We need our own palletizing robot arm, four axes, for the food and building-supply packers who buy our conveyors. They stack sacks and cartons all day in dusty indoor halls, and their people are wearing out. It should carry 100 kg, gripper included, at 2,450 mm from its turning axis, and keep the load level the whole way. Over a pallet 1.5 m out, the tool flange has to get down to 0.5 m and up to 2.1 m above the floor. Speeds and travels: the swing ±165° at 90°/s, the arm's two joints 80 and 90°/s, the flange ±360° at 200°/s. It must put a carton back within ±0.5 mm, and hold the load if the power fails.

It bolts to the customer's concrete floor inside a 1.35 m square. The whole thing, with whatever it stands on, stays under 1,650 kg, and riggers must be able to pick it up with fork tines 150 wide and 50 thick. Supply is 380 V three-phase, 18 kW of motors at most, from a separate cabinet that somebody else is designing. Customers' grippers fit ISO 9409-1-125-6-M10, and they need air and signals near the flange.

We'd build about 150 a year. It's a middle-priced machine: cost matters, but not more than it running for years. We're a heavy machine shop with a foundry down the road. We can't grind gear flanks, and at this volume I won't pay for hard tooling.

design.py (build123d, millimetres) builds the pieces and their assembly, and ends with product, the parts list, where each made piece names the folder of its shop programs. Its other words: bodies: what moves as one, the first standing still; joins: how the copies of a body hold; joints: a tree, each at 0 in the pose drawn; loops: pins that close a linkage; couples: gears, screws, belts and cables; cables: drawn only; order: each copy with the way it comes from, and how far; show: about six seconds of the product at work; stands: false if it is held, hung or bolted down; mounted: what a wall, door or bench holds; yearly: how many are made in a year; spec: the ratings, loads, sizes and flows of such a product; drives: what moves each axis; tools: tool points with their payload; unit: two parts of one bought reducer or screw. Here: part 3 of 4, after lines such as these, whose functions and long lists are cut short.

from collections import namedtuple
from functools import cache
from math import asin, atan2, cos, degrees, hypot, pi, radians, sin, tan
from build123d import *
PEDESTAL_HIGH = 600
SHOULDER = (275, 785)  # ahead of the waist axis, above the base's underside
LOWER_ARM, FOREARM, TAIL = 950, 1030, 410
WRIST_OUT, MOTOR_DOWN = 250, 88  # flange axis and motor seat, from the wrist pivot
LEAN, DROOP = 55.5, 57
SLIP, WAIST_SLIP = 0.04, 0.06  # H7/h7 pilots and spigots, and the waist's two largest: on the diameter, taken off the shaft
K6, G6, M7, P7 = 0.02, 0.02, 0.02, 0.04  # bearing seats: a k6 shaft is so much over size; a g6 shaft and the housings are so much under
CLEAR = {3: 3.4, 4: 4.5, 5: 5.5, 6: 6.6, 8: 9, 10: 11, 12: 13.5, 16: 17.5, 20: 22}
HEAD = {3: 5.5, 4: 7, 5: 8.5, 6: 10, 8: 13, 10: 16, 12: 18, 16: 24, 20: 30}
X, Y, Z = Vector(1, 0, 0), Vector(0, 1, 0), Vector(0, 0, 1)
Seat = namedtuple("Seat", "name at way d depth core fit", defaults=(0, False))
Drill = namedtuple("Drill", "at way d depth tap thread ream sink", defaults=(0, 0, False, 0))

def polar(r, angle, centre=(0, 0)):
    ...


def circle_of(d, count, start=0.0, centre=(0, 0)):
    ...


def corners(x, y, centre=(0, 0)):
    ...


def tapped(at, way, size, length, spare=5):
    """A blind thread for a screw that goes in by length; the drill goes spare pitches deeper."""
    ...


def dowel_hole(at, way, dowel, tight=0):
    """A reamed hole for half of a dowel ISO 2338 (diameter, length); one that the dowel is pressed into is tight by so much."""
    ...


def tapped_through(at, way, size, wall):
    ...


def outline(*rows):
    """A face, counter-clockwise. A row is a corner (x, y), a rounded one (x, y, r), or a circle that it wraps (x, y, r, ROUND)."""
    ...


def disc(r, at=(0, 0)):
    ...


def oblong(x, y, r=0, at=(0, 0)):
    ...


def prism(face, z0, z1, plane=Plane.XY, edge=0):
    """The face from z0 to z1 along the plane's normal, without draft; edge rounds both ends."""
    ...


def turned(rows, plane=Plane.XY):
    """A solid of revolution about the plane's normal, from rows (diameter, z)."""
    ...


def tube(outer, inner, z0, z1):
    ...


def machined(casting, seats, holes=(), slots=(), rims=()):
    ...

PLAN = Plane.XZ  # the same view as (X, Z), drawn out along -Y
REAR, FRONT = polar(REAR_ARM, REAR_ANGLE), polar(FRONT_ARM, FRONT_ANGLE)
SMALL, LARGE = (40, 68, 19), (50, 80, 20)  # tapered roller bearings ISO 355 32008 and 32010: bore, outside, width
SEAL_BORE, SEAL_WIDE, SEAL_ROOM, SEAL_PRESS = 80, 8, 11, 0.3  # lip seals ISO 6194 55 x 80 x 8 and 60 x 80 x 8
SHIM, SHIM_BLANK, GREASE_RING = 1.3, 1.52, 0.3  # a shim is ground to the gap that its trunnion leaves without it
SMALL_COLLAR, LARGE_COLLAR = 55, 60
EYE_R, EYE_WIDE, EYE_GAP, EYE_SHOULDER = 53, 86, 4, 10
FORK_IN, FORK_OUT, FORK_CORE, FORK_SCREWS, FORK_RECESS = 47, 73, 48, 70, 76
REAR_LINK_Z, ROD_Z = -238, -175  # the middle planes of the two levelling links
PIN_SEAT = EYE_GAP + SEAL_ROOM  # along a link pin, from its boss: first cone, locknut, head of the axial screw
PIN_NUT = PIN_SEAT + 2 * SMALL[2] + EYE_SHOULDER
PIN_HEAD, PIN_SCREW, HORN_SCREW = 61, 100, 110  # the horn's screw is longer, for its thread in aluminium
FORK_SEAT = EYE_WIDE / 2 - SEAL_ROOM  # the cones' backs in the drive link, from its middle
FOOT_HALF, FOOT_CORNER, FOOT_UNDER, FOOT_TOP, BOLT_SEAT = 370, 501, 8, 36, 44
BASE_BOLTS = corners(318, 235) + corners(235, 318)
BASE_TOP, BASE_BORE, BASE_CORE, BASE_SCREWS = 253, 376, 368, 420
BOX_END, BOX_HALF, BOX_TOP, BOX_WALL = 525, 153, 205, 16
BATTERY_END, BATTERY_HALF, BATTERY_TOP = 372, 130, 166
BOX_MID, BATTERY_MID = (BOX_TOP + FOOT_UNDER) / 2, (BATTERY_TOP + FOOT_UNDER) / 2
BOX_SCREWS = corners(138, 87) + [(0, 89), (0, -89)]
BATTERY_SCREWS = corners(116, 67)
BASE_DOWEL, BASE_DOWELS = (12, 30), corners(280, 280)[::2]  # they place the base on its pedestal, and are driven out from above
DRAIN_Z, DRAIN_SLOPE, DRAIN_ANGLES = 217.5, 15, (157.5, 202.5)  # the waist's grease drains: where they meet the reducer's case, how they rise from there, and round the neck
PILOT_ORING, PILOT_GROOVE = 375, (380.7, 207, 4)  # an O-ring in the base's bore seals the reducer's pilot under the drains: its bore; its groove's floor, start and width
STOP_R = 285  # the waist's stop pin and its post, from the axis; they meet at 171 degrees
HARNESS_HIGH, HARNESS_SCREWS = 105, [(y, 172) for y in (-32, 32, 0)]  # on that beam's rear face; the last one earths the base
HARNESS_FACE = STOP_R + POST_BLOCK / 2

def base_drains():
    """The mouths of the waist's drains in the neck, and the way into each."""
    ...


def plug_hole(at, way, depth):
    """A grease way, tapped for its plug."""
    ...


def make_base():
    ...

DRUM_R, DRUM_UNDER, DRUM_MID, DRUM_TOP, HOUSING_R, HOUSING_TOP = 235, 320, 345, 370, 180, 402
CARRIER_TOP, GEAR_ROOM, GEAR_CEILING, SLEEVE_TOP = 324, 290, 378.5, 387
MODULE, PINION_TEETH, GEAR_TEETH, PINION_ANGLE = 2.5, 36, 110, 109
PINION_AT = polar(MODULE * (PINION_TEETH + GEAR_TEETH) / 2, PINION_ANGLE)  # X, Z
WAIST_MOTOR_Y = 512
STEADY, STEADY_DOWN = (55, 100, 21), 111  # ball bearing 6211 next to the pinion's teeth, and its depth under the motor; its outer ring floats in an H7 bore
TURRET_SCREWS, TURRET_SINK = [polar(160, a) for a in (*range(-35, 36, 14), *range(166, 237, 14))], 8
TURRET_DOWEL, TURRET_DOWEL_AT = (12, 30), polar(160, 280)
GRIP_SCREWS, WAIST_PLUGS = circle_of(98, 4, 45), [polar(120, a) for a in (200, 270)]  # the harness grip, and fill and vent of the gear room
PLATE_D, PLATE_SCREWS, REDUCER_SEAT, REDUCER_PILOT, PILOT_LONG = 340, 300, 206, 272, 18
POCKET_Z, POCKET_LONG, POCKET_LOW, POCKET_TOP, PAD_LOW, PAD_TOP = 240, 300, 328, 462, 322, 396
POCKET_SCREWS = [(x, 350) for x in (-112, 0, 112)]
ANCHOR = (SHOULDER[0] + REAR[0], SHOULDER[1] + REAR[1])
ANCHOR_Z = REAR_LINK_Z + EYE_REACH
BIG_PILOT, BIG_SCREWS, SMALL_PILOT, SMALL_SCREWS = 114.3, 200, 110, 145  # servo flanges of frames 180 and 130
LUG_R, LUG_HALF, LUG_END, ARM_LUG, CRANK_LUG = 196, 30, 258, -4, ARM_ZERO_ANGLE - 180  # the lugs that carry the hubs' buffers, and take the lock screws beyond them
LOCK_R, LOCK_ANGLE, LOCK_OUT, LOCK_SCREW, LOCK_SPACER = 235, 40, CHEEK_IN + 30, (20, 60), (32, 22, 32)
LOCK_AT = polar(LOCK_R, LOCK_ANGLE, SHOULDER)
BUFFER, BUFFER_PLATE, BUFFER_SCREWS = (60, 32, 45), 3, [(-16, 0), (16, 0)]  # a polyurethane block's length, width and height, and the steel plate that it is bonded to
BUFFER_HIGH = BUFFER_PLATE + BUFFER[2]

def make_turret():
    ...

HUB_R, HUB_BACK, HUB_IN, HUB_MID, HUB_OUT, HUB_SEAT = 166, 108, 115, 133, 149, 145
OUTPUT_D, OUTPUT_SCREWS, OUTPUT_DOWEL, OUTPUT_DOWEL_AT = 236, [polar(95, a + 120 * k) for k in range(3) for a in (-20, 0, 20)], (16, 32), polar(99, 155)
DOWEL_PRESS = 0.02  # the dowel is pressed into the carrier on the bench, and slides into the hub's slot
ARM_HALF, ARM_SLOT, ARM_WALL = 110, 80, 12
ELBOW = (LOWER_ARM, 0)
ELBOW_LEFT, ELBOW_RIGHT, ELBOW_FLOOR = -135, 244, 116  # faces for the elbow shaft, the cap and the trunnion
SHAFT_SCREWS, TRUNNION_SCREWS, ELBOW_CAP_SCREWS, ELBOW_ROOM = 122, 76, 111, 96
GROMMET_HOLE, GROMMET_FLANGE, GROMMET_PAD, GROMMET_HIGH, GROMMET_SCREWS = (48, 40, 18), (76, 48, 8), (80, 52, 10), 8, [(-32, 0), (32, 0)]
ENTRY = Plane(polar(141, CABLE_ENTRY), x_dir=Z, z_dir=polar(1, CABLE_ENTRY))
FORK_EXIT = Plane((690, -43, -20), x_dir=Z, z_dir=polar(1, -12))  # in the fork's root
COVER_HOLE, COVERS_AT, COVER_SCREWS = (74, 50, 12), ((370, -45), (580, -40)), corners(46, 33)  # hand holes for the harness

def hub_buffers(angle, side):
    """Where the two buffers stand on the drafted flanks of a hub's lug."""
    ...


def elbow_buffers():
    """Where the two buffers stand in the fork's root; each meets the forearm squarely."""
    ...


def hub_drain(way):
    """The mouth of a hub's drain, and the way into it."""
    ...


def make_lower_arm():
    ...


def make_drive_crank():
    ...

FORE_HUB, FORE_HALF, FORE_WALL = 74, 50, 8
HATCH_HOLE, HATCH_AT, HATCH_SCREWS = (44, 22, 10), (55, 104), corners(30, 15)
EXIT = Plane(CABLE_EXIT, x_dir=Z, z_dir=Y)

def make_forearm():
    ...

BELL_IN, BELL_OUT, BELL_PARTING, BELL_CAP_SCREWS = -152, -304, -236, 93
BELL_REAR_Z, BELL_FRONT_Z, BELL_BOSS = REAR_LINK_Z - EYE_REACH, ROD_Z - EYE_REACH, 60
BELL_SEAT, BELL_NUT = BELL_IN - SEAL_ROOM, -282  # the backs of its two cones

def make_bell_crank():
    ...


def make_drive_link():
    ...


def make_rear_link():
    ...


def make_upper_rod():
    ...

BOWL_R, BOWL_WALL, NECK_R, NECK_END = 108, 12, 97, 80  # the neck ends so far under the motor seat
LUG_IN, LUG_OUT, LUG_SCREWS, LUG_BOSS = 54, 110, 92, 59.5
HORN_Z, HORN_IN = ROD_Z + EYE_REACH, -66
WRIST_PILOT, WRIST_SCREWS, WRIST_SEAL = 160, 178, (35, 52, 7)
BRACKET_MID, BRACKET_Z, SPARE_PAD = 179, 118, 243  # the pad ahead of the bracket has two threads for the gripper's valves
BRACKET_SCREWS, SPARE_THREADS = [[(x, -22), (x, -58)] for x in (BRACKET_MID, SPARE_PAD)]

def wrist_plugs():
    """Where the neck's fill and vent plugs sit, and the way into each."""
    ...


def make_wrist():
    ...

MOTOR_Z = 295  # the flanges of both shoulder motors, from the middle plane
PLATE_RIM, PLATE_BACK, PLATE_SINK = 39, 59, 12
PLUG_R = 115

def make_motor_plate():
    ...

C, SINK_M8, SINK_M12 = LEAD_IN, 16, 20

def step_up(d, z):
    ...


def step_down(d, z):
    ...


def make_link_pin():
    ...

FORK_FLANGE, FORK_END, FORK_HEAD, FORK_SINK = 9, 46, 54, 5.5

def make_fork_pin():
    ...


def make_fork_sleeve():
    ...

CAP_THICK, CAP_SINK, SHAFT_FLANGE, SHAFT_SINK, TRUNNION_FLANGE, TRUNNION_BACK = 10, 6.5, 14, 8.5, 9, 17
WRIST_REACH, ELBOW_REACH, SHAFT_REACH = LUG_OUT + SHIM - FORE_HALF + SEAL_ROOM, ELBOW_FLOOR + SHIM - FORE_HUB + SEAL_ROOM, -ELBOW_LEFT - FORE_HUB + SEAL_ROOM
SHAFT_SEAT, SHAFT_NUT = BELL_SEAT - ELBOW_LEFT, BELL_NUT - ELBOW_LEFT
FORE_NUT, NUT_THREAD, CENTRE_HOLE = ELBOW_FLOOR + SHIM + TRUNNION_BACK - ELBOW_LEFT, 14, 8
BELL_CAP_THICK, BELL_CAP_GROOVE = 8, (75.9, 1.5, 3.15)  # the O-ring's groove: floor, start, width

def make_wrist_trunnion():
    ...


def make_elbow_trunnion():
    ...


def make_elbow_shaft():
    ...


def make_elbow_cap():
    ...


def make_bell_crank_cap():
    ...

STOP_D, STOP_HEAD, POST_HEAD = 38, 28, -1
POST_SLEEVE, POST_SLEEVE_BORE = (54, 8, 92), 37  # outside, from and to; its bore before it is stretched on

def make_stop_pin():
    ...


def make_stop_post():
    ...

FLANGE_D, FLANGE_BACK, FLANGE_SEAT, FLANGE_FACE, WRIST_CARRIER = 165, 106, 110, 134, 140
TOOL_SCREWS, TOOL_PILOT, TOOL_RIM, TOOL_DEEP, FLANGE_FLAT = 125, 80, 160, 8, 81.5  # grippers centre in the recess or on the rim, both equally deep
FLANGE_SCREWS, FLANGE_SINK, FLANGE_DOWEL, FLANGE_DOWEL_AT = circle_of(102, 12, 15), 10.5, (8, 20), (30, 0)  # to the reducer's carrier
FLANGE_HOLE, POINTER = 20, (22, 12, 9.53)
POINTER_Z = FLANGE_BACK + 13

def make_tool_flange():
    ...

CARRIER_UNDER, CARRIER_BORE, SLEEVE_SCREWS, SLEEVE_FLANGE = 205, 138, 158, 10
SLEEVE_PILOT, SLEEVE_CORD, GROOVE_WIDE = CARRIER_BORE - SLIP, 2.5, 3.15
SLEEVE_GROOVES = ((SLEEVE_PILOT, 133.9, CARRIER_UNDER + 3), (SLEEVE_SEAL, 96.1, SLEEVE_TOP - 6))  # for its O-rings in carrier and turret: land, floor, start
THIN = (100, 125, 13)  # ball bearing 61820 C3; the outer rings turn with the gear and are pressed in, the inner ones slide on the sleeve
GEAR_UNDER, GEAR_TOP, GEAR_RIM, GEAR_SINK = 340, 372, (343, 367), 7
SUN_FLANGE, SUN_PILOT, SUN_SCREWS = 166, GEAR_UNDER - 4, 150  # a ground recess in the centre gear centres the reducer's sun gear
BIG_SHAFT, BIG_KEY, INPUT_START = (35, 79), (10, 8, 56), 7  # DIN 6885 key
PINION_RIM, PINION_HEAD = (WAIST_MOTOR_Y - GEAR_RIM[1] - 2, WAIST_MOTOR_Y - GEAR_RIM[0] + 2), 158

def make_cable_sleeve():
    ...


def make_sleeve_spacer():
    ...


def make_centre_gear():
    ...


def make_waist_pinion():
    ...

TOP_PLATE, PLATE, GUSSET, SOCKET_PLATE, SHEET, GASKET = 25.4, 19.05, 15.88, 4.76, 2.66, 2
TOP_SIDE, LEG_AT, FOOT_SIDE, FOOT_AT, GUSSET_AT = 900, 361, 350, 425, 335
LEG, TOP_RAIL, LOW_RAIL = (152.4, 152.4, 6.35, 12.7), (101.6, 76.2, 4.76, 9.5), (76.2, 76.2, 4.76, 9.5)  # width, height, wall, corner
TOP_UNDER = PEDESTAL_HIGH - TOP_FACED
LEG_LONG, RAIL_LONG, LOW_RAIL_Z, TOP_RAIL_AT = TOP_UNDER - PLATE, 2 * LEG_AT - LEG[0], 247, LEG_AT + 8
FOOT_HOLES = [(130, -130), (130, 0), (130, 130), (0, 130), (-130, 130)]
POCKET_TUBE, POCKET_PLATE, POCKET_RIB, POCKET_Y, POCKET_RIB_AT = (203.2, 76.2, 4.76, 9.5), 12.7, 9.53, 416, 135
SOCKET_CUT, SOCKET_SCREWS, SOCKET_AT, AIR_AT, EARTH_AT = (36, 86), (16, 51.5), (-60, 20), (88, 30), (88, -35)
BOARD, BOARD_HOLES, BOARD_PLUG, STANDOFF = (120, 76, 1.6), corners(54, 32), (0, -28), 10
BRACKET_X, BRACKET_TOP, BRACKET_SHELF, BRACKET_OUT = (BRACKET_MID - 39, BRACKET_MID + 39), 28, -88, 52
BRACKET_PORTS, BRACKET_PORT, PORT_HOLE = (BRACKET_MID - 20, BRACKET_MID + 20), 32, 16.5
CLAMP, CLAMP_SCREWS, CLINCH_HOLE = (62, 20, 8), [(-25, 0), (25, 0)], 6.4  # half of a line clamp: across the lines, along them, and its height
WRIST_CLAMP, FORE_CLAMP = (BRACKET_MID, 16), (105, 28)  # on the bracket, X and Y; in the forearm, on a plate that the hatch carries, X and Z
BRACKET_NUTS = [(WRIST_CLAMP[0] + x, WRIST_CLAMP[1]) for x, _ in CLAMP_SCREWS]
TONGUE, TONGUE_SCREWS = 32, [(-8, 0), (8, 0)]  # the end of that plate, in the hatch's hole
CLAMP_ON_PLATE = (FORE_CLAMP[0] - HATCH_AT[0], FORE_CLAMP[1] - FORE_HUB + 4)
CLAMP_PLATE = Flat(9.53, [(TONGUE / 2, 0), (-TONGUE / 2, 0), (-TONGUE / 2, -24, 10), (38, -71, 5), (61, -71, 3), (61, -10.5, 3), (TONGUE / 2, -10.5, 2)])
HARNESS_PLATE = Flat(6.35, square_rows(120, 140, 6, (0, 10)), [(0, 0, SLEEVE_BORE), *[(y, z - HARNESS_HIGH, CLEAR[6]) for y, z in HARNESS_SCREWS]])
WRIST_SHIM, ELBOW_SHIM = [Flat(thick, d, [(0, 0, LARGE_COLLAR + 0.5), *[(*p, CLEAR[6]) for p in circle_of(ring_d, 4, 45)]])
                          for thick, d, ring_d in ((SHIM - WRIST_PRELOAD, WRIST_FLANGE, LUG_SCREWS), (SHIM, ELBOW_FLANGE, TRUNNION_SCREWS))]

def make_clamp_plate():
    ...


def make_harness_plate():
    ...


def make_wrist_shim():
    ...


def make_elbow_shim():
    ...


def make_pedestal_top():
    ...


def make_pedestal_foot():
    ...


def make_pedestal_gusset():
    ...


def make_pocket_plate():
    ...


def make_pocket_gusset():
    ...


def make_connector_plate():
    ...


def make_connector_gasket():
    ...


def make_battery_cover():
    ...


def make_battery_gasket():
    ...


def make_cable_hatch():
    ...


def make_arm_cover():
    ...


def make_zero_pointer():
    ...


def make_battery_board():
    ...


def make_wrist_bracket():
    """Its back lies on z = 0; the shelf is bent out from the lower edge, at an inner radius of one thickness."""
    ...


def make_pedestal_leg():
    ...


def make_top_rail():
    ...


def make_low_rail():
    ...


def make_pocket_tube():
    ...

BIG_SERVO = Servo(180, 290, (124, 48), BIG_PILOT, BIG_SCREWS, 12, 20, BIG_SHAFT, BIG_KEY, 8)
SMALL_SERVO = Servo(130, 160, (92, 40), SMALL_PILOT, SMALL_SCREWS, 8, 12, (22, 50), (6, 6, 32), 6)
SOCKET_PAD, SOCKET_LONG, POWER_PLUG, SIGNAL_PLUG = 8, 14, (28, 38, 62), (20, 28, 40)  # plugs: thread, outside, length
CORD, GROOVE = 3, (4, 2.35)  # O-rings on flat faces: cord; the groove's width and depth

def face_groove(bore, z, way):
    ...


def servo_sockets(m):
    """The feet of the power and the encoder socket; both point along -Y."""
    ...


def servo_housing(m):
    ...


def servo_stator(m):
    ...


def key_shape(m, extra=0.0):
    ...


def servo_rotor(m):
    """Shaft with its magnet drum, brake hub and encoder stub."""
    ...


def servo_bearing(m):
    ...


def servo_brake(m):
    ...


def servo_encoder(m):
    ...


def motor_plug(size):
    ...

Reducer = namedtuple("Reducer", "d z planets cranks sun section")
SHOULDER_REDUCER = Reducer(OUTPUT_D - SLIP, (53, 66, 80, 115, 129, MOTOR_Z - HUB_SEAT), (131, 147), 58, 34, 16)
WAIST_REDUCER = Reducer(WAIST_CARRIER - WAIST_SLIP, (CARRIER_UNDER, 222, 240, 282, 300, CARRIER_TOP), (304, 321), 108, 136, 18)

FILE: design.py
WRIST_REDUCER = Reducer(WRIST_CARRIER, (36, 46, 55, 80, 89, FLANGE_SEAT), (37, 45), 42, 35, 10)
CARRIER_HEAD, INPUT_HEAD, WRIST_INPUT_HEAD, WAIST_HEAD, WRIST_HEAD = 69, 138, 60, 285, 95  # where the heads of their screws bear
SHOULDER_ORING, WAIST_ORING, WRIST_ORING = 219, 384, 161


def races(r):
    return round(r.d) - 0.75 * r.section, round(r.d) + 1.25 * r.section


def reducer_case(r, outside):
    """outside: its rows, with z rising."""
    bore, land = races(r)[1], round(r.d) + r.section / 2
    return turned([*outside, (bore, outside[-1][1]), (bore, r.z[3]), (land, r.z[3]), (land, r.z[2]), (bore, r.z[2]), (bore, outside[0][1])])


def posts(r, play=0.0):
    return [Face(Wire([Edge.make_three_point_arc(*[polar(0.4 * r.d, 120 * k + a) for a in (-20, 0, 20)])]).offset_2d(0.06 * r.d + play / 2)) for k in range(3)]


def crank_spots(r):
    return circle_of(2 * r.cranks, 3, 60)


def reducer_carrier(r, centre):
    """centre: the rows of the bore along its axis."""
    seat, z = races(r)[0], r.z
    with BuildPart() as p:
        add(turned([(0, z[0]), (r.d, z[0]), (r.d, z[1]), (seat, z[1]), (seat, z[2]), (0, z[2])]))
        add(turned([(0, z[3]), (seat, z[3]), (seat, z[4]), (r.d, z[4]), *step_down(r.d, z[5]), (0, z[5])]))
        add([prism(post, z[2], z[3]) for post in posts(r)])
        add(turned(centre), mode=Mode.SUBTRACT)
        pocket = (r.planets[0] - 1, z[5]) if r.planets[0] > z[3] else (z[0], r.planets[1] + 0.5)
        for spot in crank_spots(r):
            add([prism(disc(r.cranks - r.sun / 2 + 1, spot), *pocket), prism(disc(0.06 * r.d, spot), min(z[1], r.planets[0]), max(z[4] + 2, r.planets[1]) if r.planets[0] > z[3] else z[3] + 5)], mode=Mode.SUBTRACT)
    return p.part


def reducer_crank(r):
    """A crankshaft with its planet gear."""
    z = r.z
    with BuildPart() as p:
        add(prism(disc(0.06 * r.d), min(z[1], r.planets[0]), max(z[3] + 5, r.planets[1])))
        add(prism(disc(r.cranks - r.sun / 2 - 0.3), *r.planets))
        add(prism(disc(0.08 * r.d), z[2] + 0.5, z[3] - 0.5))
    return p.part


def reducer_disc(r, centre):
    face = disc(r.d / 2 + r.section / 4 - 0.5) - [disc(centre / 2), *posts(r, 5), *[disc(0.08 * r.d, spot) for spot in crank_spots(r)]]
    return prism(face, 0, (r.z[3] - r.z[2]) / 2 - 1.5)


def reducer_bearing(r):
    return tube(races(r)[1], races(r)[0] + 0.1, 0.03, r.z[2] - r.z[1] - 0.03)


def lip_seal(bore, outside, wide, grip=0.8):
    """Its closed back stands on z = 0; the free lip is smaller than the shaft by grip."""
    return turned([(bore + 2, 0), (outside + SEAL_PRESS, 0), (outside + SEAL_PRESS, wide), (outside - 4, wide), (outside - 4, 2), (bore + 5, 2), (bore + 4, wide - 1.5), (bore - grip, wide - 1.5), (bore - grip, wide - 3.5)])


def output_seal(r):
    return lip_seal(round(r.d), races(r)[1], SEAL_WIDE, 0.15 * r.section)


def shoulder_case():
    flange, pilot = MOTOR_Z - REDUCER_SEAT, REDUCER_PILOT - SLIP
    case = reducer_case(SHOULDER_REDUCER, [*step_up(pilot, 51), (pilot, PLATE_BACK), (325, PLATE_BACK), (325, flange), (pilot, flange), *step_down(pilot, 139)])
    return machined(case - face_groove(276, PLATE_BACK, 1), (), [Drill(Vector(*p, PLATE_BACK), Z, CLEAR[12], 30 - 0.3 * CLEAR[12] + 4) for p in circle_of(PLATE_SCREWS, 16, 11.25)])


def shoulder_carrier():
    z = SHOULDER_REDUCER.z
    carrier = reducer_carrier(SHOULDER_REDUCER, [(0, z[0]), (58, z[0]), (58, z[2]), (36, z[2]), (36, z[5]), (0, z[5])]) - face_groove(SHOULDER_ORING, z[5], -1)
    return machined(carrier, [Seat("", Vector(*p, z[0]), Z, HEAD[20] + 1, CARRIER_HEAD - z[0]) for p in OUTPUT_SCREWS],
                    [*[Drill(Vector(*p, CARRIER_HEAD), Z, CLEAR[20], 90) for p in OUTPUT_SCREWS], dowel_hole((*OUTPUT_DOWEL_AT, z[5]), -Z, OUTPUT_DOWEL, DOWEL_PRESS)])


def input_gear(m, rows, head):
    """The reducer's input gear, bored and keyed for the motor's shaft."""
    d, end, top = m.shaft[0] + K6, m.shaft[1], rows[-1][1]
    bore = [(HEAD[m.end_screw] + 1, top), (HEAD[m.end_screw] + 1, head), (CLEAR[m.end_screw], head), (CLEAR[m.end_screw], end), (d, end), (d, rows[0][1] + C), (d + 2 * C, rows[0][1])]
    to = m.shaft[0] / 2 + 0.4 * m.key[1] + 0.1
    return turned(rows + bore) - prism(oblong(to, m.key[0], 0, (to / 2, 0)), rows[0][1], end - 6)


def shoulder_input():
    return input_gear(BIG_SERVO, [*step_up(SMALL_COLLAR, INPUT_START), (SMALL_COLLAR, 88), (30, 92), (30, 129), (34, 129), (34, 148)], INPUT_HEAD)


def waist_case():
    pilot = BASE_BORE - WAIST_SLIP
    case = reducer_case(WAIST_REDUCER, [(pilot - 1.6, CARRIER_UNDER), (pilot, CARRIER_UNDER + 2), (pilot, BASE_TOP), (456, BASE_TOP), (456, 300), (448, 300), (448, 316)]) - face_groove(WAIST_ORING, BASE_TOP, 1)
    spots = circle_of(BASE_SCREWS, 16, 11.25)
    notches = [prism(oblong(40, 46, 12, (BASE_SCREWS / 2 + 8, 0)).rotate(Axis.Z, 11.25 + 22.5 * k), WAIST_HEAD, 305) for k in range(16)]
    drains = [Drill(Vector(*polar(BASE_BORE / 2, a), DRAIN_Z), -Vector(polar(1, a)), 6, 3) for a in DRAIN_ANGLES]  # between the lower bearing and its seal
    return machined(case - notches, [Seat("", Vector(*p, 316), -Z, 20, 14) for p in spots], [*[Drill(Vector(*p, WAIST_HEAD), -Z, CLEAR[12], WAIST_HEAD - BASE_TOP) for p in spots], *drains])


def waist_carrier_holes():
    return [*[tapped((-x, z, CARRIER_TOP), -Z, 16, 20, 3.6) for x, z in TURRET_SCREWS], *[tapped((*p, CARRIER_UNDER), Z, 6, 10) for p in circle_of(SLEEVE_SCREWS, 6, 30)]]


def waist_carrier():
    z, dowel = WAIST_REDUCER.z, dowel_hole((-TURRET_DOWEL_AT[0], TURRET_DOWEL_AT[1], CARRIER_TOP), -Z, TURRET_DOWEL)
    return machined(reducer_carrier(WAIST_REDUCER, [(0, z[0]), (CARRIER_BORE, z[0]), (CARRIER_BORE, z[5]), (0, z[5])]), (), [*waist_carrier_holes(), dowel])


def waist_sun_holes():
    return [tapped_through((*p, GEAR_UNDER), -Z, 6, 10) for p in circle_of(SUN_SCREWS, 6)]


def waist_sun():
    rows = [(122, 303), (136, 303), (136, GEAR_UNDER - 10), (SUN_FLANGE - G6, GEAR_UNDER - 10), *step_down(SUN_FLANGE - G6, GEAR_UNDER), (126, GEAR_UNDER), (126, SUN_PILOT), (122, SUN_PILOT)]
    return machined(turned(rows), (), waist_sun_holes())


def wrist_case():
    pilot, spots = WRIST_PILOT - SLIP, circle_of(WRIST_SCREWS, 16, 11.25)
    case = reducer_case(WRIST_REDUCER, [*step_up(pilot, 40), (pilot, NECK_END), (2 * NECK_R, NECK_END), *step_down(2 * NECK_R, 104)]) - face_groove(WRIST_ORING, NECK_END, 1)
    notches = [prism(oblong(8, 19, 0, (NECK_R, 0)).rotate(Axis.Z, 22.5 * k), NECK_END, NECK_END + 7) for k in range(16)]
    line = [prism(oblong(2, 1, 0, (NECK_R, 0)), 92, 104), prism(oblong(20, 1, 0, (NECK_R, 0)), 103, 104)]  # J4's zero
    return machined(case - notches - line, [Seat("", Vector(*p, 104), -Z, 13.6, 104 - WRIST_HEAD) for p in spots], [Drill(Vector(*p, WRIST_HEAD), -Z, CLEAR[8], WRIST_HEAD - NECK_END) for p in spots])


def wrist_carrier_holes():
    """For the flange's screws, and the drain in the middle."""
    return [*[tapped((*p, FLANGE_SEAT), -Z, 10, 16.5) for p in FLANGE_SCREWS], plug_hole(Z * FLANGE_SEAT, -Z, 31)]


def wrist_carrier():
    z = WRIST_REDUCER.z
    return machined(reducer_carrier(WRIST_REDUCER, [(0, z[0]), (37, z[0]), (37, z[2]), (0, z[2])]), (), [*wrist_carrier_holes(), dowel_hole((*FLANGE_DOWEL_AT, FLANGE_SEAT), -Z, FLANGE_DOWEL)])

def wrist_input():
    return input_gear(SMALL_SERVO, [*step_up(WRIST_SEAL[0], 6), *step_down(WRIST_SEAL[0], 68)], WRIST_INPUT_HEAD)


# ---------------------------------------------------------------- bought: standard parts
def cone(size):
    """A tapered roller bearing's inner ring with its rollers; its back stands on z = 0."""
    d, out, w = size
    return turned([(d, 0), (d + 12, 0), (d + 12, 2.5), (out - 4.3, 2.5), (out - 10.7, w - 1.5), (d + 8, w - 1.5), (d + 8, w), (d, w)])


def cup(size):
    _, out, w = size
    taper = 6.4 / (w - 4)
    return turned([(out - 4.2 - 2 * taper, 4.5), (out, 4.5), (out, w), (out - 4.2 - (w - 2.5) * taper, w)])


def ball_ring(size, outer):
    """The inner ring with the ball set, or the outer ring with its groove."""
    d, out, w = size
    mid, ball = (d + out) / 2, 0.3 * (out - d)
    track = Pos(0, 0, w / 2) * Solid.make_torus(mid / 2, ball / 2 + 0.04 * outer)
    return tube(out, mid + 0.6 * ball, 0, w) - track if outer else tube(mid - 0.6 * ball, d, 0, w) + track


LOCKNUT = {40: (58, 9), 50: (70, 11)}  # DIN 981 KM 8 and KM 10
WASHER_THICK, TOOTHED_WASHER = 1.25, (6.4, 11, 0.7)  # DIN 5406; DIN 6797 A


def locknut(d):
    out, w = LOCKNUT[d]
    slots = [prism(oblong(5, 6, 0, (out / 2, 0)).rotate(Axis.Z, 90 * k), 0, w) for k in range(4)]
    return turned([(d, 0), (out - 6, 0), (out, 1.8), (out, w - 0.5), (out - 1, w), (d, w)]) - slots


def tab_washer(d):
    out = LOCKNUT[d][0]
    with BuildPart() as p:
        add(tube(d + 11, d + 0.1, 0, WASHER_THICK))
        add(prism(oblong(4, 6, 0, (d / 2 - 0.5, 0)), 0, WASHER_THICK))  # tongue
        add(prism(oblong(5, 5.5, 0, (-out / 2 + 2.5, 0)), 0, WASHER_THICK))
        add(prism(oblong(WASHER_THICK, 5.5, 0, (-out / 2 + 0.7, 0)), 0, 6))  # tab, bent into the nut
    return p.part


def toothed_washer():
    bore, out, thick = TOOTHED_WASHER
    return prism(disc(out / 2) - [disc(bore / 2), *[disc(0.8, p) for p in circle_of(out, 8)]], 0, thick)


def end_cap():
    return turned([(0, 1), (10, 1), (12, 0), (SEAL_BORE - 1, 0), (SEAL_BORE + SEAL_PRESS, 0.5), (SEAL_BORE + SEAL_PRESS, 10), (SEAL_BORE - 5, 10), (SEAL_BORE - 5, 2.5), (0, 2.5)])


def o_ring(bore, cord=CORD):
    return Solid.make_torus((bore + cord) / 2, cord / 2)


def shank(d, long):
    return [(0, -long), (d - 1.2, -long), (d, 0.6 - long), (d, 0)]


def hexagon(flats, z0, z1):
    return prism(outline(*circle_of(flats / cos(pi / 6), 6)), z0, z1)


KEY_SIZE = {3: 2.5, 4: 3, 5: 4, 6: 5, 8: 6, 10: 8, 12: 10, 16: 14, 20: 17}
NUT = {6: (10, 5.2), 16: (24, 14.8), 20: (30, 12.5)}


@cache
def cap_screw(d, long):
    return turned([*shank(d, long), (HEAD[d], 0), (HEAD[d], 0.9 * d), (0.88 * HEAD[d], d), (0, d)]) - hexagon(KEY_SIZE[d], 0.45 * d, d)


@cache
def button_screw(d, long):
    head = {5: 9.5, 6: 10.5}[d]
    return turned([*shank(d, long), (head, 0), (head, 0.08 * d), (0.9 * head, 0.22 * d), (0.45 * head, 0.55 * d), (0, 0.55 * d)]) - hexagon(d - 2, 0.15 * d, d)


def set_screw(d, long):
    return turned([*shank(d, long), (0, 0)]) - hexagon(d / 2, -0.39 * long, 0)


def hex_bolt(d, long):
    return turned([*shank(d, long), (0, 0)]) + hexagon(NUT[d][0], 0, NUT[d][1])


def nut(d, high=0):
    return hexagon(NUT[d][0], 0, high or NUT[d][1]) - prism(disc(d / 2), -1, 20)


def dowel(d, long):
    return turned([(0, 0), (0.8 * d, 0), (d, 0.1 * d), (d, long - 0.1 * d), (0.8 * d, long), (0, long)])


def buffer():
    with BuildPart() as p:
        add(prism(oblong(*BUFFER[:2], 4), BUFFER_PLATE, BUFFER_HIGH))
        fillet(p.edges().group_by(Axis.Z)[-1], 3)
        add([prism(disc(HEAD[6] / 2 + 0.5, at), 0, BUFFER_HIGH) for at in BUFFER_SCREWS], mode=Mode.SUBTRACT)
    return p.part


def buffer_plate():
    return prism(oblong(*BUFFER[:2], 4) - [disc(CLEAR[6] / 2, at) for at in BUFFER_SCREWS], 0, BUFFER_PLATE)


# The harness, in the turret's plan: each cable's X, Z and diameter. Power and encoder for each motor, then tool signals and air
WAYS = {"J1": ((-26, -4, 15), (-22, 12, 7)), "J2": ((4, -28, 15), (18, -27, 7)), "J3": ((4, 28, 15), (18, 27, 7)), "J4": ((-6, -10, 8), (-6, 10, 7)), "tool": ((8, -10, 7), (8, 10, 8))}
# The four lines to the wrist lie side by side along the pivots, so that all bend alike: each one's lane.
ARM_WAYS = list(zip(WAYS["J4"] + WAYS["tool"], (-15, 5, -5, 15)))
ENTRY_DEEP, EXIT_DEEP = 24, 16  # the grommets' collars
GRIP_THICK, SQUEEZE = 14, 0.5  # grommets and clamps close to so much under a line's diameter


def harness_grip():
    return prism(disc(55) - [*[disc(d / 2, (x, -z)) for pair in WAYS.values() for x, z, d in pair], *[disc(CLEAR[5] / 2, p) for p in GRIP_SCREWS]], 0, GRIP_THICK)


def line_ways():
    return [disc((d - SQUEEZE) / 2, (lane, 0)) for (_, _, d), lane in ARM_WAYS]


def grommet(deep):
    """Its flange stands on z = 0; its collar reaches so deep into the cast hole, and lines it."""
    long, wide, r = GROMMET_HOLE
    with BuildPart() as p:
        add(prism(oblong(*GROMMET_FLANGE) - [disc(CLEAR[5] / 2, at) for at in GROMMET_SCREWS], 0, GROMMET_HIGH))
        add(prism(oblong(long - 4, wide - 4, r - 2), -deep, 0))
        add([prism(way, -deep, GROMMET_HIGH) for way in line_ways()], mode=Mode.SUBTRACT)
    return p.part


def clamp_half():
    """Its back stands on z = 0, and the lines run along Y."""
    across, along, high = CLAMP
    with BuildPart() as p:
        add(prism(oblong(across, along, 3) - [disc(CLEAR[5] / 2, at) for at in CLAMP_SCREWS], 0, high))
        add([prism(way, -along, along, PLAN.shift_origin((0, 0, high))) for way in line_ways()], mode=Mode.SUBTRACT)
    return p.part


def clinch_nut():
    return turned([(5, -0.9), (CLINCH_HOLE, -0.9), (CLINCH_HOLE, 0), (8.7, 0), (8.7, 2), (5, 2)])


def bulkhead(d, high):
    """A fitting for a 16 mm hole; its nut goes on the -Z side."""
    return turned([(8, -22), (15, -22), (16, -21), (16, 0), (24, 0), (24, 5), (d, 5), (d, high), (8, high)])


def base_socket():
    with BuildPart() as p:
        add(prism(oblong(44, 114, 4), 0, 4))
        add(prism(oblong(43, 93, 5), 4, 28))
        add(prism(oblong(34, 82, 2), -18, 0))
        add(prism(oblong(35, 84, 2), 14, 28), mode=Mode.SUBTRACT)
        add([prism(disc(CLEAR[4] / 2, at), 0, 4) for at in corners(*SOCKET_SCREWS)], mode=Mode.SUBTRACT)
    return p.part


# ---------------------------------------------------------------- where everything stands
def on(frame, at=(0, 0, 0), way=Z, x=None):
    """A place in that frame whose +Z points along way."""
    x = x or (X if abs(way.X) < 0.9 else Y)
    return frame * Location(Plane(Vector(at), x_dir=x - way * x.dot(way), z_dir=way))


def ring(frame, points, z, way=Z):
    return [on(frame, (*p, z), way) for p in points]


def spot(frame, *at):
    return list((frame * Pos(*at)).position)


def toward(frame, *way):
    return [round(v, 6) for v in (frame * Pos(*way)).position - frame.position]


base_at = Pos(0, 0, PEDESTAL_HIGH)
turret_at = on(base_at, way=Y, x=-X)
shoulder_at = turret_at * Pos(*SHOULDER)
elbow_at = shoulder_at * Pos(*polar(LOWER_ARM, 90 - LEAN))  # the bell crank's frame, always level
wrist_at = elbow_at * Pos(*polar(FOREARM, -DROOP))
arm_at, crank_at, fore_at = shoulder_at * Rot(0, 0, 90 - LEAN), shoulder_at * Rot(0, 0, 180 - DROOP), elbow_at * Rot(0, 0, -DROOP)
drive_link_at = shoulder_at * Pos(*polar(TAIL, 180 - DROOP)) * Rot(0, 0, 90 - LEAN)
rear_link_at = shoulder_at * Pos(*REAR, REAR_LINK_Z) * Rot(0, 0, 90 - LEAN)
rod_at = elbow_at * Pos(*FRONT, ROD_Z) * Rot(0, 0, -DROOP)

# Each drive stands on its motor's flange, with +Z toward the output and the plugs toward -Y, or toward +Y at the wrist.
waist_drive = on(turret_at, (PINION_AT[0], WAIST_MOTOR_Y, PINION_AT[1]), -Y, -Z)
shoulder_drives = [on(shoulder_at, -Z * MOTOR_Z, Z), on(shoulder_at, Z * MOTOR_Z, -Z, -X)]
wrist_drive = on(wrist_at, (WRIST_OUT, -MOTOR_DOWN), -Y)
wrist_motor_at = wrist_drive * Rot(0, 0, 180)
big_motors = [waist_drive, *shoulder_drives]
carriers = [on(arm_at, -Z * MOTOR_Z, Z), on(crank_at, Z * MOTOR_Z, -Z)]
pinion_at = on(base_at, (-PINION_AT[0], PINION_AT[1], WAIST_MOTOR_Y), -Z) * Rot(0, 0, PINION_ANGLE + 180 / PINION_TEETH)  # a gap faces the waist axis
gear_at = base_at * Rot(0, 0, 180 - PINION_ANGLE)  # a tooth faces the pinion
big_rotors = [pinion_at, *shoulder_drives]

# Link pins, from their bosses outward: anchor, bell crank's rear arm, its front arm, horn.
pins = [on(turret_at, (*ANCHOR, ANCHOR_Z), -Z), on(elbow_at, (*REAR, BELL_REAR_Z), Z), on(elbow_at, (*FRONT, BELL_FRONT_Z), Z), on(wrist_at, (*FRONT, HORN_Z), -Z)]
forks = [crank_at * Pos(TAIL, 0), fore_at * Pos(-TAIL, 0)]
link_bearings = [*[on(p, Z * z, way) for p in pins for z, way in ((PIN_SEAT, Z), (PIN_NUT, -Z))], *[on(f, -way * FORK_SEAT, way) for f in forks for way in (Z, -Z)]]
link_seals = [place * Pos(0, 0, -SEAL_WIDE) for place in link_bearings[0:8:2] + link_bearings[8:]]
arm_bearings = [*[on(f, -way * (half - SEAL_ROOM), way) for f, half in ((elbow_at, FORE_HUB), (wrist_at, FORE_HALF)) for way in (Z, -Z)], on(elbow_at, Z * BELL_SEAT, -Z), on(elbow_at, Z * BELL_NUT, Z)]
shaft_at, trunnion_at, elbow_cap_at = on(arm_at, (*ELBOW, ELBOW_LEFT)), on(arm_at, (*ELBOW, ELBOW_FLOOR + SHIM), -Z), on(arm_at, (*ELBOW, ELBOW_RIGHT), -Z)
bell_cap_at, shaft_nuts = on(elbow_at, Z * BELL_OUT), [on(shaft_at, Z * SHAFT_NUT, -Z), on(shaft_at, Z * FORE_NUT)]
wrist_trunnions = [on(wrist_at, -way * (LUG_OUT + WRIST_SHIM.thick), way) for way in (Z, -Z)]
arm_cones = [*arm_bearings[:2], *[place * Pos(0, 0, WRIST_REACH) for place in wrist_trunnions], *arm_bearings[4:]]
stop_at, post_at = on(turret_at, (STOP_R, DRUM_UNDER, 0), -Y), base_at * Pos(STOP_R, 0, BOX_TOP)
harness_at = on(base_at, (HARNESS_FACE, 0, HARNESS_HIGH), X, Y)
harness_face = harness_at * Pos(0, 0, HARNESS_PLATE.thick)
harness_screws = [harness_face * Pos(y, z - HARNESS_HIGH, 0 if y else TOOTHED_WASHER[2]) for y, z in HARNESS_SCREWS]
grips = [on(harness_face, Z * GRIP_THICK, -Z, Y), on(turret_at, Y * HOUSING_TOP, Y)]
grease_plugs = [*[s for d in shoulder_drives for s in ring(d, circle_of(2 * PLUG_R, 2, 90), 27, -Z)], *[on(wrist_at, at + way * 3, -way) for at, way in wrist_plugs()],
                *[on(turret_at, (x, HOUSING_TOP - 1, z), Y) for x, z in WAIST_PLUGS]]
drains = [*[(base_at, *drain) for drain in base_drains()], (arm_at, *hub_drain(Z)), (crank_at, *hub_drain(-Z)), (wrist_drive, Z * FLANGE_SEAT, -Z)]
grease_plugs += [on(frame, at + way * 2.5, -way) for frame, at, way in drains]
pockets = [on(turret_at, Z * POCKET_Z), on(turret_at, -Z * POCKET_Z, -Z, -X)]
locks = [on(turret_at, Vector(*LOCK_AT) + way * LOCK_OUT, way) for way in (-Z, Z)]
connector_at, battery_at = on(base_at, (BOX_END, 0, BOX_MID), X, Y), on(base_at, (0, BATTERY_END, BATTERY_MID), Y, -X)
connector_face, battery_face = connector_at * Pos(0, 0, GASKET + SOCKET_PLATE), battery_at * Pos(0, 0, GASKET + SHEET)
board_at = on(battery_face, -Z * STANDOFF, -Z)
sockets = [connector_face * Pos(x, 0) for x in SOCKET_AT]
arm_covers = ring(arm_at, COVERS_AT, ARM_HALF)
grommets = entry_at, fork_exit_at, exit_at = arm_at * ENTRY.location, arm_at * FORK_EXIT.location, fore_at * EXIT.location
hatch_at, bracket_at = fore_at * Pos(*HATCH_AT, FORE_HUB - 4), wrist_at * Pos(0, 0, BRACKET_Z)
clamp_plate_at = on(hatch_at, Y * CLAMP_PLATE.thick / 2, -Y)
clamps = [on(clamp_plate_at, (*CLAMP_ON_PLATE, CLAMP_PLATE.thick), Z, Y), on(bracket_at, (*WRIST_CLAMP, SHEET), Z, -X)]
ports = [connector_face * Pos(*AIR_AT), *[on(bracket_at, (x, BRACKET_SHELF, BRACKET_PORT), -Y) for x in BRACKET_PORTS]]  # air in, air out, tool signals
pointer_at = on(wrist_drive, (FLANGE_FLAT, 0, POINTER_Z), X)
power_plugs = [on(f, servo_sockets(m)[0], -Y) for f, m in (*[(f, BIG_SERVO) for f in big_motors], (wrist_motor_at, SMALL_SERVO))]
signal_plugs = [on(f, servo_sockets(m)[1], -Y) for f, m in (*[(f, BIG_SERVO) for f in big_motors], (wrist_motor_at, SMALL_SERVO))]
buffers = [*[arm_at * b for b in hub_buffers(ARM_LUG, -1) + elbow_buffers()], *[crank_at * b for b in hub_buffers(CRANK_LUG, 1)]]
quarters = [Rot(0, 0, 90 * k) for k in range(4)]
anchors = [Pos(x * (FOOT_AT + dx), y * (FOOT_AT + dy)) for x, y in corners(1, 1) for dx, dy in FOOT_HOLES[:3]]
LEG_FACE = LEG_AT + LEG[0] / 2


def disc_places(frame, r):
    return [frame * Pos(0, 0, z) for z in (r.z[2] + 1, (r.z[2] + r.z[3]) / 2 + 0.5)]


def bearing_places(frame, r):
    return [frame * Pos(0, 0, z) for z in (r.z[1], r.z[3])]


def each(places, piece):
    return [place * piece for place in places]


if __name__ == "__main__":
    assembly = Compound(children=[
        Pos(0, 0, TOP_UNDER) * make_pedestal_top(),  # Pedestal top-1
        *each([q * Pos(LEG_AT, LEG_AT, PLATE + LEG_LONG / 2) for q in quarters], make_pedestal_leg()),  # Pedestal leg
        *each([q * Pos(FOOT_AT, FOOT_AT) for q in quarters], make_pedestal_foot()),  # Pedestal foot
        *each([on(q, (TOP_RAIL_AT, 0, TOP_UNDER - TOP_RAIL[1] / 2), -Y) for q in quarters], make_top_rail()),  # Top rail
        *each([on(q, (LEG_AT, 0, LOW_RAIL_Z), -Y) for q in quarters], make_low_rail()),  # Low rail
        *each([place for q in quarters for place in (on(q, (LEG_FACE, GUSSET_AT + GUSSET / 2, PLATE), -Y), on(q, (GUSSET_AT - GUSSET / 2, LEG_FACE, PLATE), X, Y))], make_pedestal_gusset()),  # Pedestal gusset
        *each([a * Pos(0, 0, 70) for a in anchors], turned([*shank(16, 70), (0, 0)])),  # Anchor stud
        *each([a * Pos(0, 0, PLATE) for a in anchors], tube(30, 17, 0, 3)),  # Anchor washer
        *each([a * Pos(0, 0, PLATE + 3) for a in anchors], nut(16)),  # Anchor nut

        base_at * make_base(),  # Base-1
        *each(ring(base_at, BASE_BOLTS, BOLT_SEAT), tube(37, 21, 0, 3)),  # Base washer
        *each(ring(base_at, BASE_BOLTS, BOLT_SEAT + 3), hex_bolt(20, 70)),  # Base bolt
        *each(ring(base_at, BASE_DOWELS, -BASE_DOWEL[1] / 2), dowel(*BASE_DOWEL)),  # Base dowel
        post_at * make_stop_post(),  # Stop post-1
        post_at * tube(POST_SLEEVE[0], POST_SLEEVE_BORE, *POST_SLEEVE[1:]),  # Post sleeve-1
        post_at * Pos(0, 0, POST_HEAD) * cap_screw(12, 60),  # Post screw-1
        harness_at * make_harness_plate(),  # Harness plate-1
        *each(harness_screws, cap_screw(6, 16)),  # Harness screw
        *each(grips, harness_grip()),  # Harness grip
        *each(ring(harness_face, GRIP_SCREWS, GRIP_THICK) + ring(grips[1], GRIP_SCREWS, GRIP_THICK), cap_screw(5, 20)),  # Grip screw
        connector_at * make_connector_gasket(),  # Connector gasket-1
        connector_at * Pos(0, 0, GASKET) * make_connector_plate(),  # Connector plate-1
        *each(sockets, base_socket()),  # Base socket
        *each([p for s in sockets for p in ring(s, corners(*SOCKET_SCREWS), 4)], cap_screw(4, 8)),  # Socket screw
        on(connector_face, (*EARTH_AT, -SOCKET_PLATE), -Z) * cap_screw(6, 20),  # Earth stud-1
        *each([connector_face * Pos(*EARTH_AT), harness_screws[2] * Pos(0, 0, -TOOTHED_WASHER[2])], toothed_washer()),  # Earth washer
        connector_face * Pos(*EARTH_AT, TOOTHED_WASHER[2]) * nut(6),  # Earth nut-1
        *each(ports[:2], bulkhead(20, 30)),  # Air coupling
        ports[2] * bulkhead(22, 22),  # Tool socket-1
        *each([on(p, -Z * thick, -Z) for p, thick in zip(ports, (SOCKET_PLATE, SHEET, SHEET))], nut(16, 8)),  # Bulkhead nut
        battery_at * make_battery_gasket(),  # Battery gasket-1
        battery_at * Pos(0, 0, GASKET) * make_battery_cover(),  # Battery cover-1
        *each(ring(connector_face, BOX_SCREWS, 0) + ring(battery_face, BATTERY_SCREWS, 0), button_screw(6, 16)),  # Cover screw
        *each(ring(battery_face, BOARD_HOLES, 0, -Z), tube(4.2, 3, 0, STANDOFF)),  # Stand-off
        board_at * make_battery_board(),  # Battery board-1
        *each(ring(board_at, BOARD_HOLES, BOARD[2]), cap_screw(3, 6)),  # Board screw

        base_at * waist_case(),  # Waist reducer case-1
        base_at * waist_carrier(),  # Waist reducer carrier-1
        *each(disc_places(base_at, WAIST_REDUCER), reducer_disc(WAIST_REDUCER, 144)),  # Waist cycloid disc
        *each(ring(base_at, crank_spots(WAIST_REDUCER), 0), reducer_crank(WAIST_REDUCER)),  # Waist crankshaft
        *each(bearing_places(base_at, WAIST_REDUCER), reducer_bearing(WAIST_REDUCER)),  # Waist main bearing
        *each([on(base_at, Z * CARRIER_UNDER), on(base_at, Z * 316, -Z)], output_seal(WAIST_REDUCER)),  # Waist output seal
        gear_at * waist_sun(),  # Waist sun gear-1
        base_at * Pos(0, 0, BASE_TOP + GROOVE[1] / 2) * o_ring(WAIST_ORING),  # Waist O-ring-1
        base_at * Pos(0, 0, PILOT_GROOVE[1] + PILOT_GROOVE[2] / 2) * o_ring(PILOT_ORING),  # Pilot O-ring-1
        *each(ring(base_at, circle_of(BASE_SCREWS, 16, 11.25), WAIST_HEAD), cap_screw(12, 60)),  # Waist case screw
        base_at * make_cable_sleeve(),  # Cable sleeve-1
        base_at * Pos(0, 0, SLEEVE_GROOVES[0][2] + GROOVE_WIDE / 2) * o_ring(133.5, SLEEVE_CORD),  # Sleeve O-ring-1
        base_at * Pos(0, 0, SLEEVE_GROOVES[1][2] + GROOVE_WIDE / 2) * o_ring(96, SLEEVE_CORD),  # Turret O-ring-1
        *each(ring(base_at, circle_of(SLEEVE_SCREWS, 6, 30), CARRIER_UNDER - SLEEVE_FLANGE, -Z), cap_screw(6, 20)),  # Sleeve screw
        gear_at * make_centre_gear(),  # Centre gear-1
        *each(ring(gear_at, circle_of(SUN_SCREWS, 6), GEAR_RIM[1] - GEAR_SINK), cap_screw(6, 30)),  # Gear screw
        *each([base_at * Pos(0, 0, z) for z in (GEAR_UNDER, GEAR_TOP - THIN[2])], ball_ring(THIN, False)),  # Gear bearing inner
        *each([base_at * Pos(0, 0, z) for z in (GEAR_UNDER, GEAR_TOP - THIN[2])], ball_ring(THIN, True)),  # Gear bearing outer
        *each([base_at * Pos(0, 0, z) for z in (GEAR_UNDER + THIN[2], GEAR_TOP)], make_sleeve_spacer()),  # Sleeve spacer
        pinion_at * make_waist_pinion(),  # Waist pinion-1
        pinion_at * Pos(0, 0, STEADY_DOWN) * ball_ring(STEADY, False),  # Pinion bearing inner-1
        pinion_at * Pos(0, 0, STEADY_DOWN) * ball_ring(STEADY, True),  # Pinion bearing outer-1
        pinion_at * Pos(0, 0, PINION_HEAD) * cap_screw(8, 100),  # Pinion screw-1

        turret_at * make_turret(),  # Turret-1
        *each([on(turret_at, (x, HOUSING_TOP - TURRET_SINK, z), Y) for x, z in TURRET_SCREWS], cap_screw(16, 90)),  # Turret screw
        on(turret_at, (TURRET_DOWEL_AT[0], CARRIER_TOP - TURRET_DOWEL[1] / 2, TURRET_DOWEL_AT[1]), Y) * dowel(*TURRET_DOWEL),  # Turret dowel-1
        stop_at * make_stop_pin(),  # Stop pin-1
        stop_at * Pos(0, 0, STOP_HEAD) * cap_screw(12, 100),  # Stop screw-1
        *each(pockets, make_pocket_plate()),  # Pocket plate
        *each([on(p, (0, POCKET_Y, POCKET_PLATE + POCKET_TUBE[0] / 2), X, -Z) for p in pockets], make_pocket_tube()),  # Pocket tube
        *each([on(p, (x + POCKET_RIB / 2, POCKET_Y - POCKET_TUBE[1] / 2, POCKET_PLATE), -X, Z) for p in pockets for x in (-POCKET_RIB_AT, POCKET_RIB_AT)], make_pocket_gusset()),  # Pocket gusset
        *each([s for p in pockets for s in ring(p, POCKET_SCREWS, POCKET_PLATE)], cap_screw(16, 35)),  # Pocket screw
        *each(locks, tube(*LOCK_SPACER[:2], 0, LOCK_SPACER[2])),  # Lock spacer
        *each([p * Pos(0, 0, LOCK_SPACER[2]) for p in locks], cap_screw(*LOCK_SCREW)),  # Lock screw

        *each(big_motors, servo_housing(BIG_SERVO)),  # Servo housing
        *each(big_motors, servo_stator(BIG_SERVO)),  # Servo stator
        *each(big_rotors, servo_rotor(BIG_SERVO)),  # Servo rotor
        *each([m * Pos(0, 0, z) for m in big_motors for z in (-BIG_SERVO.flange, -BIG_SERVO.long)], servo_bearing(BIG_SERVO)),  # Servo bearing
        *each(big_motors, servo_brake(BIG_SERVO)),  # Servo brake
        *each(big_motors, servo_encoder(BIG_SERVO)),  # Servo encoder
        *each(big_rotors, key_shape(BIG_SERVO)),  # Servo key
        *each([m * Pos(0, 0, -GROOVE[1] / 2) for m in big_motors], o_ring(120)),  # Servo O-ring
        *each([s for m in big_motors for s in ring(m, circle_of(BIG_SCREWS, 4, 45), -BIG_SERVO.flange, -Z)], cap_screw(12, 40)),  # Servo screw
        *each(power_plugs, motor_plug(POWER_PLUG)),  # Power plug
        *each(signal_plugs, motor_plug(SIGNAL_PLUG)),  # Encoder plug

        *each(shoulder_drives, make_motor_plate()),  # Motor plate
        *each([s for d in shoulder_drives for s in ring(d, circle_of(PLATE_SCREWS, 16, 11.25), PLATE_RIM + PLATE_SINK, -Z)], cap_screw(12, 60)),  # Plate screw
        *each(grease_plugs, set_screw(10, 10)),  # Grease plug
        *each([d * Pos(0, 0, 10) for d in shoulder_drives], lip_seal(SMALL_COLLAR, SEAL_BORE, SEAL_WIDE)),  # Input seal
        *each(shoulder_drives, shoulder_case()),  # Shoulder reducer case
        *each(carriers, shoulder_carrier()),  # Shoulder reducer carrier
        *each([p for c in carriers for p in disc_places(c, SHOULDER_REDUCER)], reducer_disc(SHOULDER_REDUCER, 60)),  # Shoulder cycloid disc
        *each([p for c in carriers for p in ring(c, crank_spots(SHOULDER_REDUCER), 0)], reducer_crank(SHOULDER_REDUCER)),  # Shoulder crankshaft
        *each([p for d in shoulder_drives for p in bearing_places(d, SHOULDER_REDUCER)], reducer_bearing(SHOULDER_REDUCER)),  # Shoulder main bearing
        *each([on(d, Z * 139, -Z) for d in shoulder_drives], output_seal(SHOULDER_REDUCER)),  # Shoulder output seal
        *each(shoulder_drives, shoulder_input()),  # Shoulder input gear
        *each([d * Pos(0, 0, INPUT_HEAD) for d in shoulder_drives], cap_screw(8, 80)),  # Input screw
        *each([s for c in carriers for s in ring(c, OUTPUT_SCREWS, CARRIER_HEAD, -Z)], cap_screw(20, 110)),  # Carrier screw
        *each([c * Pos(*OUTPUT_DOWEL_AT, MOTOR_Z - HUB_SEAT - OUTPUT_DOWEL[1] / 2) for c in carriers], dowel(*OUTPUT_DOWEL)),  # Hub dowel
        *each([d * Pos(0, 0, PLATE_BACK + GROOVE[1] / 2) for d in shoulder_drives], o_ring(276)),  # Plate O-ring
        *each([c * Pos(0, 0, MOTOR_Z - HUB_SEAT - GROOVE[1] / 2) for c in carriers], o_ring(SHOULDER_ORING)),  # Hub O-ring

        arm_at * make_lower_arm(),  # Lower arm-1
        crank_at * make_drive_crank(),  # Drive crank-1
        *each(buffers, buffer()),  # Buffer
        *each(buffers, buffer_plate()),  # Buffer plate
        *each([s for b in buffers for s in ring(b, BUFFER_SCREWS, BUFFER_PLATE)], cap_screw(6, 12)),  # Buffer screw
        *each(arm_covers, make_arm_cover()),  # Arm cover
        entry_at * grommet(ENTRY_DEEP),  # Entry grommet-1
        fore_at * make_forearm(),  # Forearm-1
        hatch_at * make_cable_hatch(),  # Cable hatch-1
        *each([fork_exit_at, exit_at], grommet(EXIT_DEEP)),  # Exit grommet
        *each([s for g in grommets for s in ring(g, GROMMET_SCREWS, GROMMET_HIGH)], cap_screw(5, 20)),  # Grommet screw
        clamp_plate_at * make_clamp_plate(),  # Clamp plate-1
        *each([place for c in clamps for place in (c, on(c, Z * 2 * CLAMP[2], -Z))], clamp_half()),  # Line clamp half
        *each([s for c in clamps for s in ring(c, CLAMP_SCREWS, 2 * CLAMP[2])], cap_screw(5, 25)),  # Line clamp screw
        *each(ring(hatch_at, HATCH_SCREWS, SHEET) + [s for c in arm_covers for s in ring(c, COVER_SCREWS, SHEET)] + ring(hatch_at, TONGUE_SCREWS, SHEET), button_screw(5, 10)),  # Hatch screw
        elbow_at * make_bell_crank(),  # Bell crank-1
        drive_link_at * make_drive_link(),  # Drive link-1
        rear_link_at * make_rear_link(),  # Rear link-1
        rod_at * make_upper_rod(),  # Upper rod-1

        *each(pins, make_link_pin()),  # Link pin
        *each([p * Pos(0, 0, PIN_HEAD) for p in pins[:3]], cap_screw(12, PIN_SCREW)),  # Pin screw
        pins[3] * Pos(0, 0, PIN_HEAD) * cap_screw(12, HORN_SCREW),  # Horn screw-1
        *each([p * Pos(0, 0, PIN_NUT) for p in pins], tab_washer(SMALL[0])),  # Link tab washer

        *each([p * Pos(0, 0, PIN_NUT + WASHER_THICK) for p in pins], locknut(SMALL[0])),  # Link locknut
        *each([*[on(p, Z * (EYE_GAP + EYE_WIDE), -Z) for p in pins], pins[1] * Pos(0, 0, -BELL_BOSS - 2)], end_cap()),  # End cap
        *each(link_bearings, cone(SMALL)),  # Link cone
        *each(link_bearings, cup(SMALL)),  # Link cup
        *each(link_seals, lip_seal(SMALL_COLLAR, SEAL_BORE, SEAL_WIDE)),  # Link seal
        *each(forks, make_fork_pin()),  # Fork pin
        *each(forks, make_fork_sleeve()),  # Fork sleeve
        *each(forks, tube(SMALL[0], 28, FORK_END, FORK_END + 2)),  # Fork shim
        *each([f * Pos(0, 0, FORK_HEAD) for f in forks], cap_screw(12, 30)),  # Sleeve bolt
        *each([s for f in forks for s in ring(f, circle_of(FORK_SCREWS, 6), FORK_SINK - FORK_OUT - FORK_FLANGE, -Z)], cap_screw(5, 16)),  # Fork screw

        *each(arm_cones, cone(LARGE)),  # Arm cone
        *each(arm_bearings, cup(LARGE)),  # Arm cup
        *each(arm_bearings[:2], tube(LARGE[1] - 0.1, LARGE[0] + 4, LARGE[2], LARGE[2] + GREASE_RING)),  # Grease ring
        *each([place * Pos(0, 0, 1 - SEAL_ROOM) for place in arm_bearings[:5]], lip_seal(LARGE_COLLAR, SEAL_BORE, SEAL_WIDE)),  # Arm seal
        shaft_at * make_elbow_shaft(),  # Elbow shaft-1
        *each(ring(shaft_at, circle_of(SHAFT_SCREWS, 6), SHAFT_SINK - SHAFT_FLANGE, -Z), cap_screw(8, 20)),  # Shaft screw
        *each(shaft_nuts, tab_washer(LARGE[0])),  # Shaft tab washer
        *each([place * Pos(0, 0, WASHER_THICK) for place in shaft_nuts], locknut(LARGE[0])),  # Shaft locknut
        bell_cap_at * make_bell_crank_cap(),  # Bell crank cap-1
        bell_cap_at * Pos(0, 0, BELL_CAP_GROOVE[1] + BELL_CAP_GROOVE[2] / 2) * o_ring(75.5, 2.5),  # Cap O-ring-1
        *each(ring(bell_cap_at, circle_of(BELL_CAP_SCREWS, 4, 45), FORK_SINK - BELL_CAP_THICK, -Z), cap_screw(5, 12)),  # Bell cap screw
        trunnion_at * make_elbow_trunnion(),  # Elbow trunnion-1
        trunnion_at * make_elbow_shim(),  # Elbow shim-1
        *each(ring(trunnion_at, circle_of(TRUNNION_SCREWS, 4, 45), -TRUNNION_FLANGE, -Z), cap_screw(6, 20)),  # Trunnion screw
        elbow_cap_at * make_elbow_cap(),  # Elbow cap-1
        *each(wrist_trunnions, make_wrist_trunnion()),  # Wrist trunnion
        *each(wrist_trunnions, make_wrist_shim()),  # Wrist shim
        *each([s for f, d in ((elbow_cap_at, ELBOW_CAP_SCREWS), *[(t, LUG_SCREWS) for t in wrist_trunnions]) for s in ring(f, circle_of(d, 4, 45), CAP_SINK - CAP_THICK, -Z)], cap_screw(6, 16)),  # Cap screw

        wrist_at * make_wrist(),  # Wrist-1
        bracket_at * make_wrist_bracket(),  # Wrist bracket-1
        *each(ring(bracket_at, BRACKET_SCREWS, SHEET), cap_screw(6, 12)),  # Bracket screw
        *each(ring(bracket_at, BRACKET_NUTS, 0, -Z), clinch_nut()),  # Bracket nut
        wrist_motor_at * servo_housing(SMALL_SERVO),  # Wrist servo housing-1
        wrist_motor_at * servo_stator(SMALL_SERVO),  # Wrist servo stator-1
        wrist_motor_at * servo_rotor(SMALL_SERVO),  # Wrist servo rotor-1
        *each([wrist_motor_at * Pos(0, 0, z) for z in (-SMALL_SERVO.flange, -SMALL_SERVO.long)], servo_bearing(SMALL_SERVO)),  # Wrist servo bearing
        wrist_motor_at * servo_brake(SMALL_SERVO),  # Wrist servo brake-1
        wrist_motor_at * servo_encoder(SMALL_SERVO),  # Wrist servo encoder-1
        wrist_motor_at * key_shape(SMALL_SERVO),  # Wrist servo key-1
        wrist_drive * Pos(0, 0, -GROOVE[1] / 2) * o_ring(116),  # Wrist servo O-ring-1
        *each(ring(wrist_drive, circle_of(SMALL_SCREWS, 4, 45), -SMALL_SERVO.flange, -Z), cap_screw(8, 25)),  # Wrist servo screw
        wrist_drive * Pos(0, 0, 10) * lip_seal(*WRIST_SEAL),  # Wrist input seal-1
        wrist_drive * wrist_case(),  # Wrist reducer case-1
        wrist_drive * wrist_carrier(),  # Wrist reducer carrier-1
        *each(disc_places(wrist_drive, WRIST_REDUCER), reducer_disc(WRIST_REDUCER, 40)),  # Wrist cycloid disc
        *each(ring(wrist_drive, crank_spots(WRIST_REDUCER), 0), reducer_crank(WRIST_REDUCER)),  # Wrist crankshaft
        *each(bearing_places(wrist_drive, WRIST_REDUCER), reducer_bearing(WRIST_REDUCER)),  # Wrist main bearing
        on(wrist_drive, Z * 103, -Z) * output_seal(WRIST_REDUCER),  # Wrist output seal-1
        wrist_motor_at * wrist_input(),  # Wrist input gear-1
        wrist_drive * Pos(0, 0, WRIST_INPUT_HEAD) * cap_screw(6, 25),  # Wrist input screw-1
        wrist_drive * Pos(0, 0, NECK_END + GROOVE[1] / 2) * o_ring(WRIST_ORING),  # Wrist O-ring-1
        *each(ring(wrist_drive, circle_of(WRIST_SCREWS, 16, 11.25), WRIST_HEAD), cap_screw(8, 35)),  # Wrist case screw
        wrist_drive * make_tool_flange(),  # Tool flange-1
        *each(ring(wrist_drive, FLANGE_SCREWS, FLANGE_FACE - FLANGE_SINK), cap_screw(10, 30)),  # Flange screw
        wrist_drive * Pos(*FLANGE_DOWEL_AT, FLANGE_SEAT - FLANGE_DOWEL[1] / 2) * dowel(*FLANGE_DOWEL),  # Flange dowel-1
        pointer_at * make_zero_pointer(),  # Zero pointer-1
        pointer_at * Pos(0, 0, POINTER[2]) * cap_screw(6, 20),  # Pointer screw-1
    ])


# ---------------------------------------------------------------- the product
ORANGE, GREY, BLACK = "#f7920e paint", "#4b535a paint", "#151515 paint"
IRON, DUCTILE, ALUMINIUM, BAR_ALUMINIUM, RUBBER = "cast iron", "ductile iron", "aluminium A356", "aluminium 6061-T6", "rubber NBR"
MILD, STRUCTURAL, SHIM_STEEL, CARBON, TOUGH = "mild steel S235", "structural steel S355", "steel DC01", "steel C45", "alloy steel 42CrMo4"
BIG_MOTOR = "AC servo motor, frame 180, 400 V 21 A 5.5 kW, 35 N m at 1500 rpm, 3000 rpm at most, with 24 V brake of 50 N m, thermal protector and absolute encoder"
SMALL_MOTOR = "AC servo motor, frame 130, 400 V 1.5 kW 7.2 N m, 3000 rpm at most, with 24 V brake of 12 N m, thermal protector and absolute encoder"
WAIST_UNIT, SHOULDER_UNIT, WRIST_UNIT = "hollow cycloidal reducer, size 320C, 35.6:1", "cycloidal reducer, size 500N, 192.75:1", "cycloidal reducer, size 40E, 81:1"
BUFFER_UNIT = "polyurethane block buffer {} x {} x {}, 95 Shore A, bonded to a steel plate".format(*BUFFER)
WAIST_RATIO, SHOULDER_RATIO, WRIST_RATIO = 34.6, 192.75, 81


def n(piece, *numbers):
    """The names of a piece's copies; a pair stands for first to last."""
    return [f"{piece}-{k}" for v in numbers or (1,) for k in (range(v[0], v[1] + 1) if isinstance(v, tuple) else (v,))]
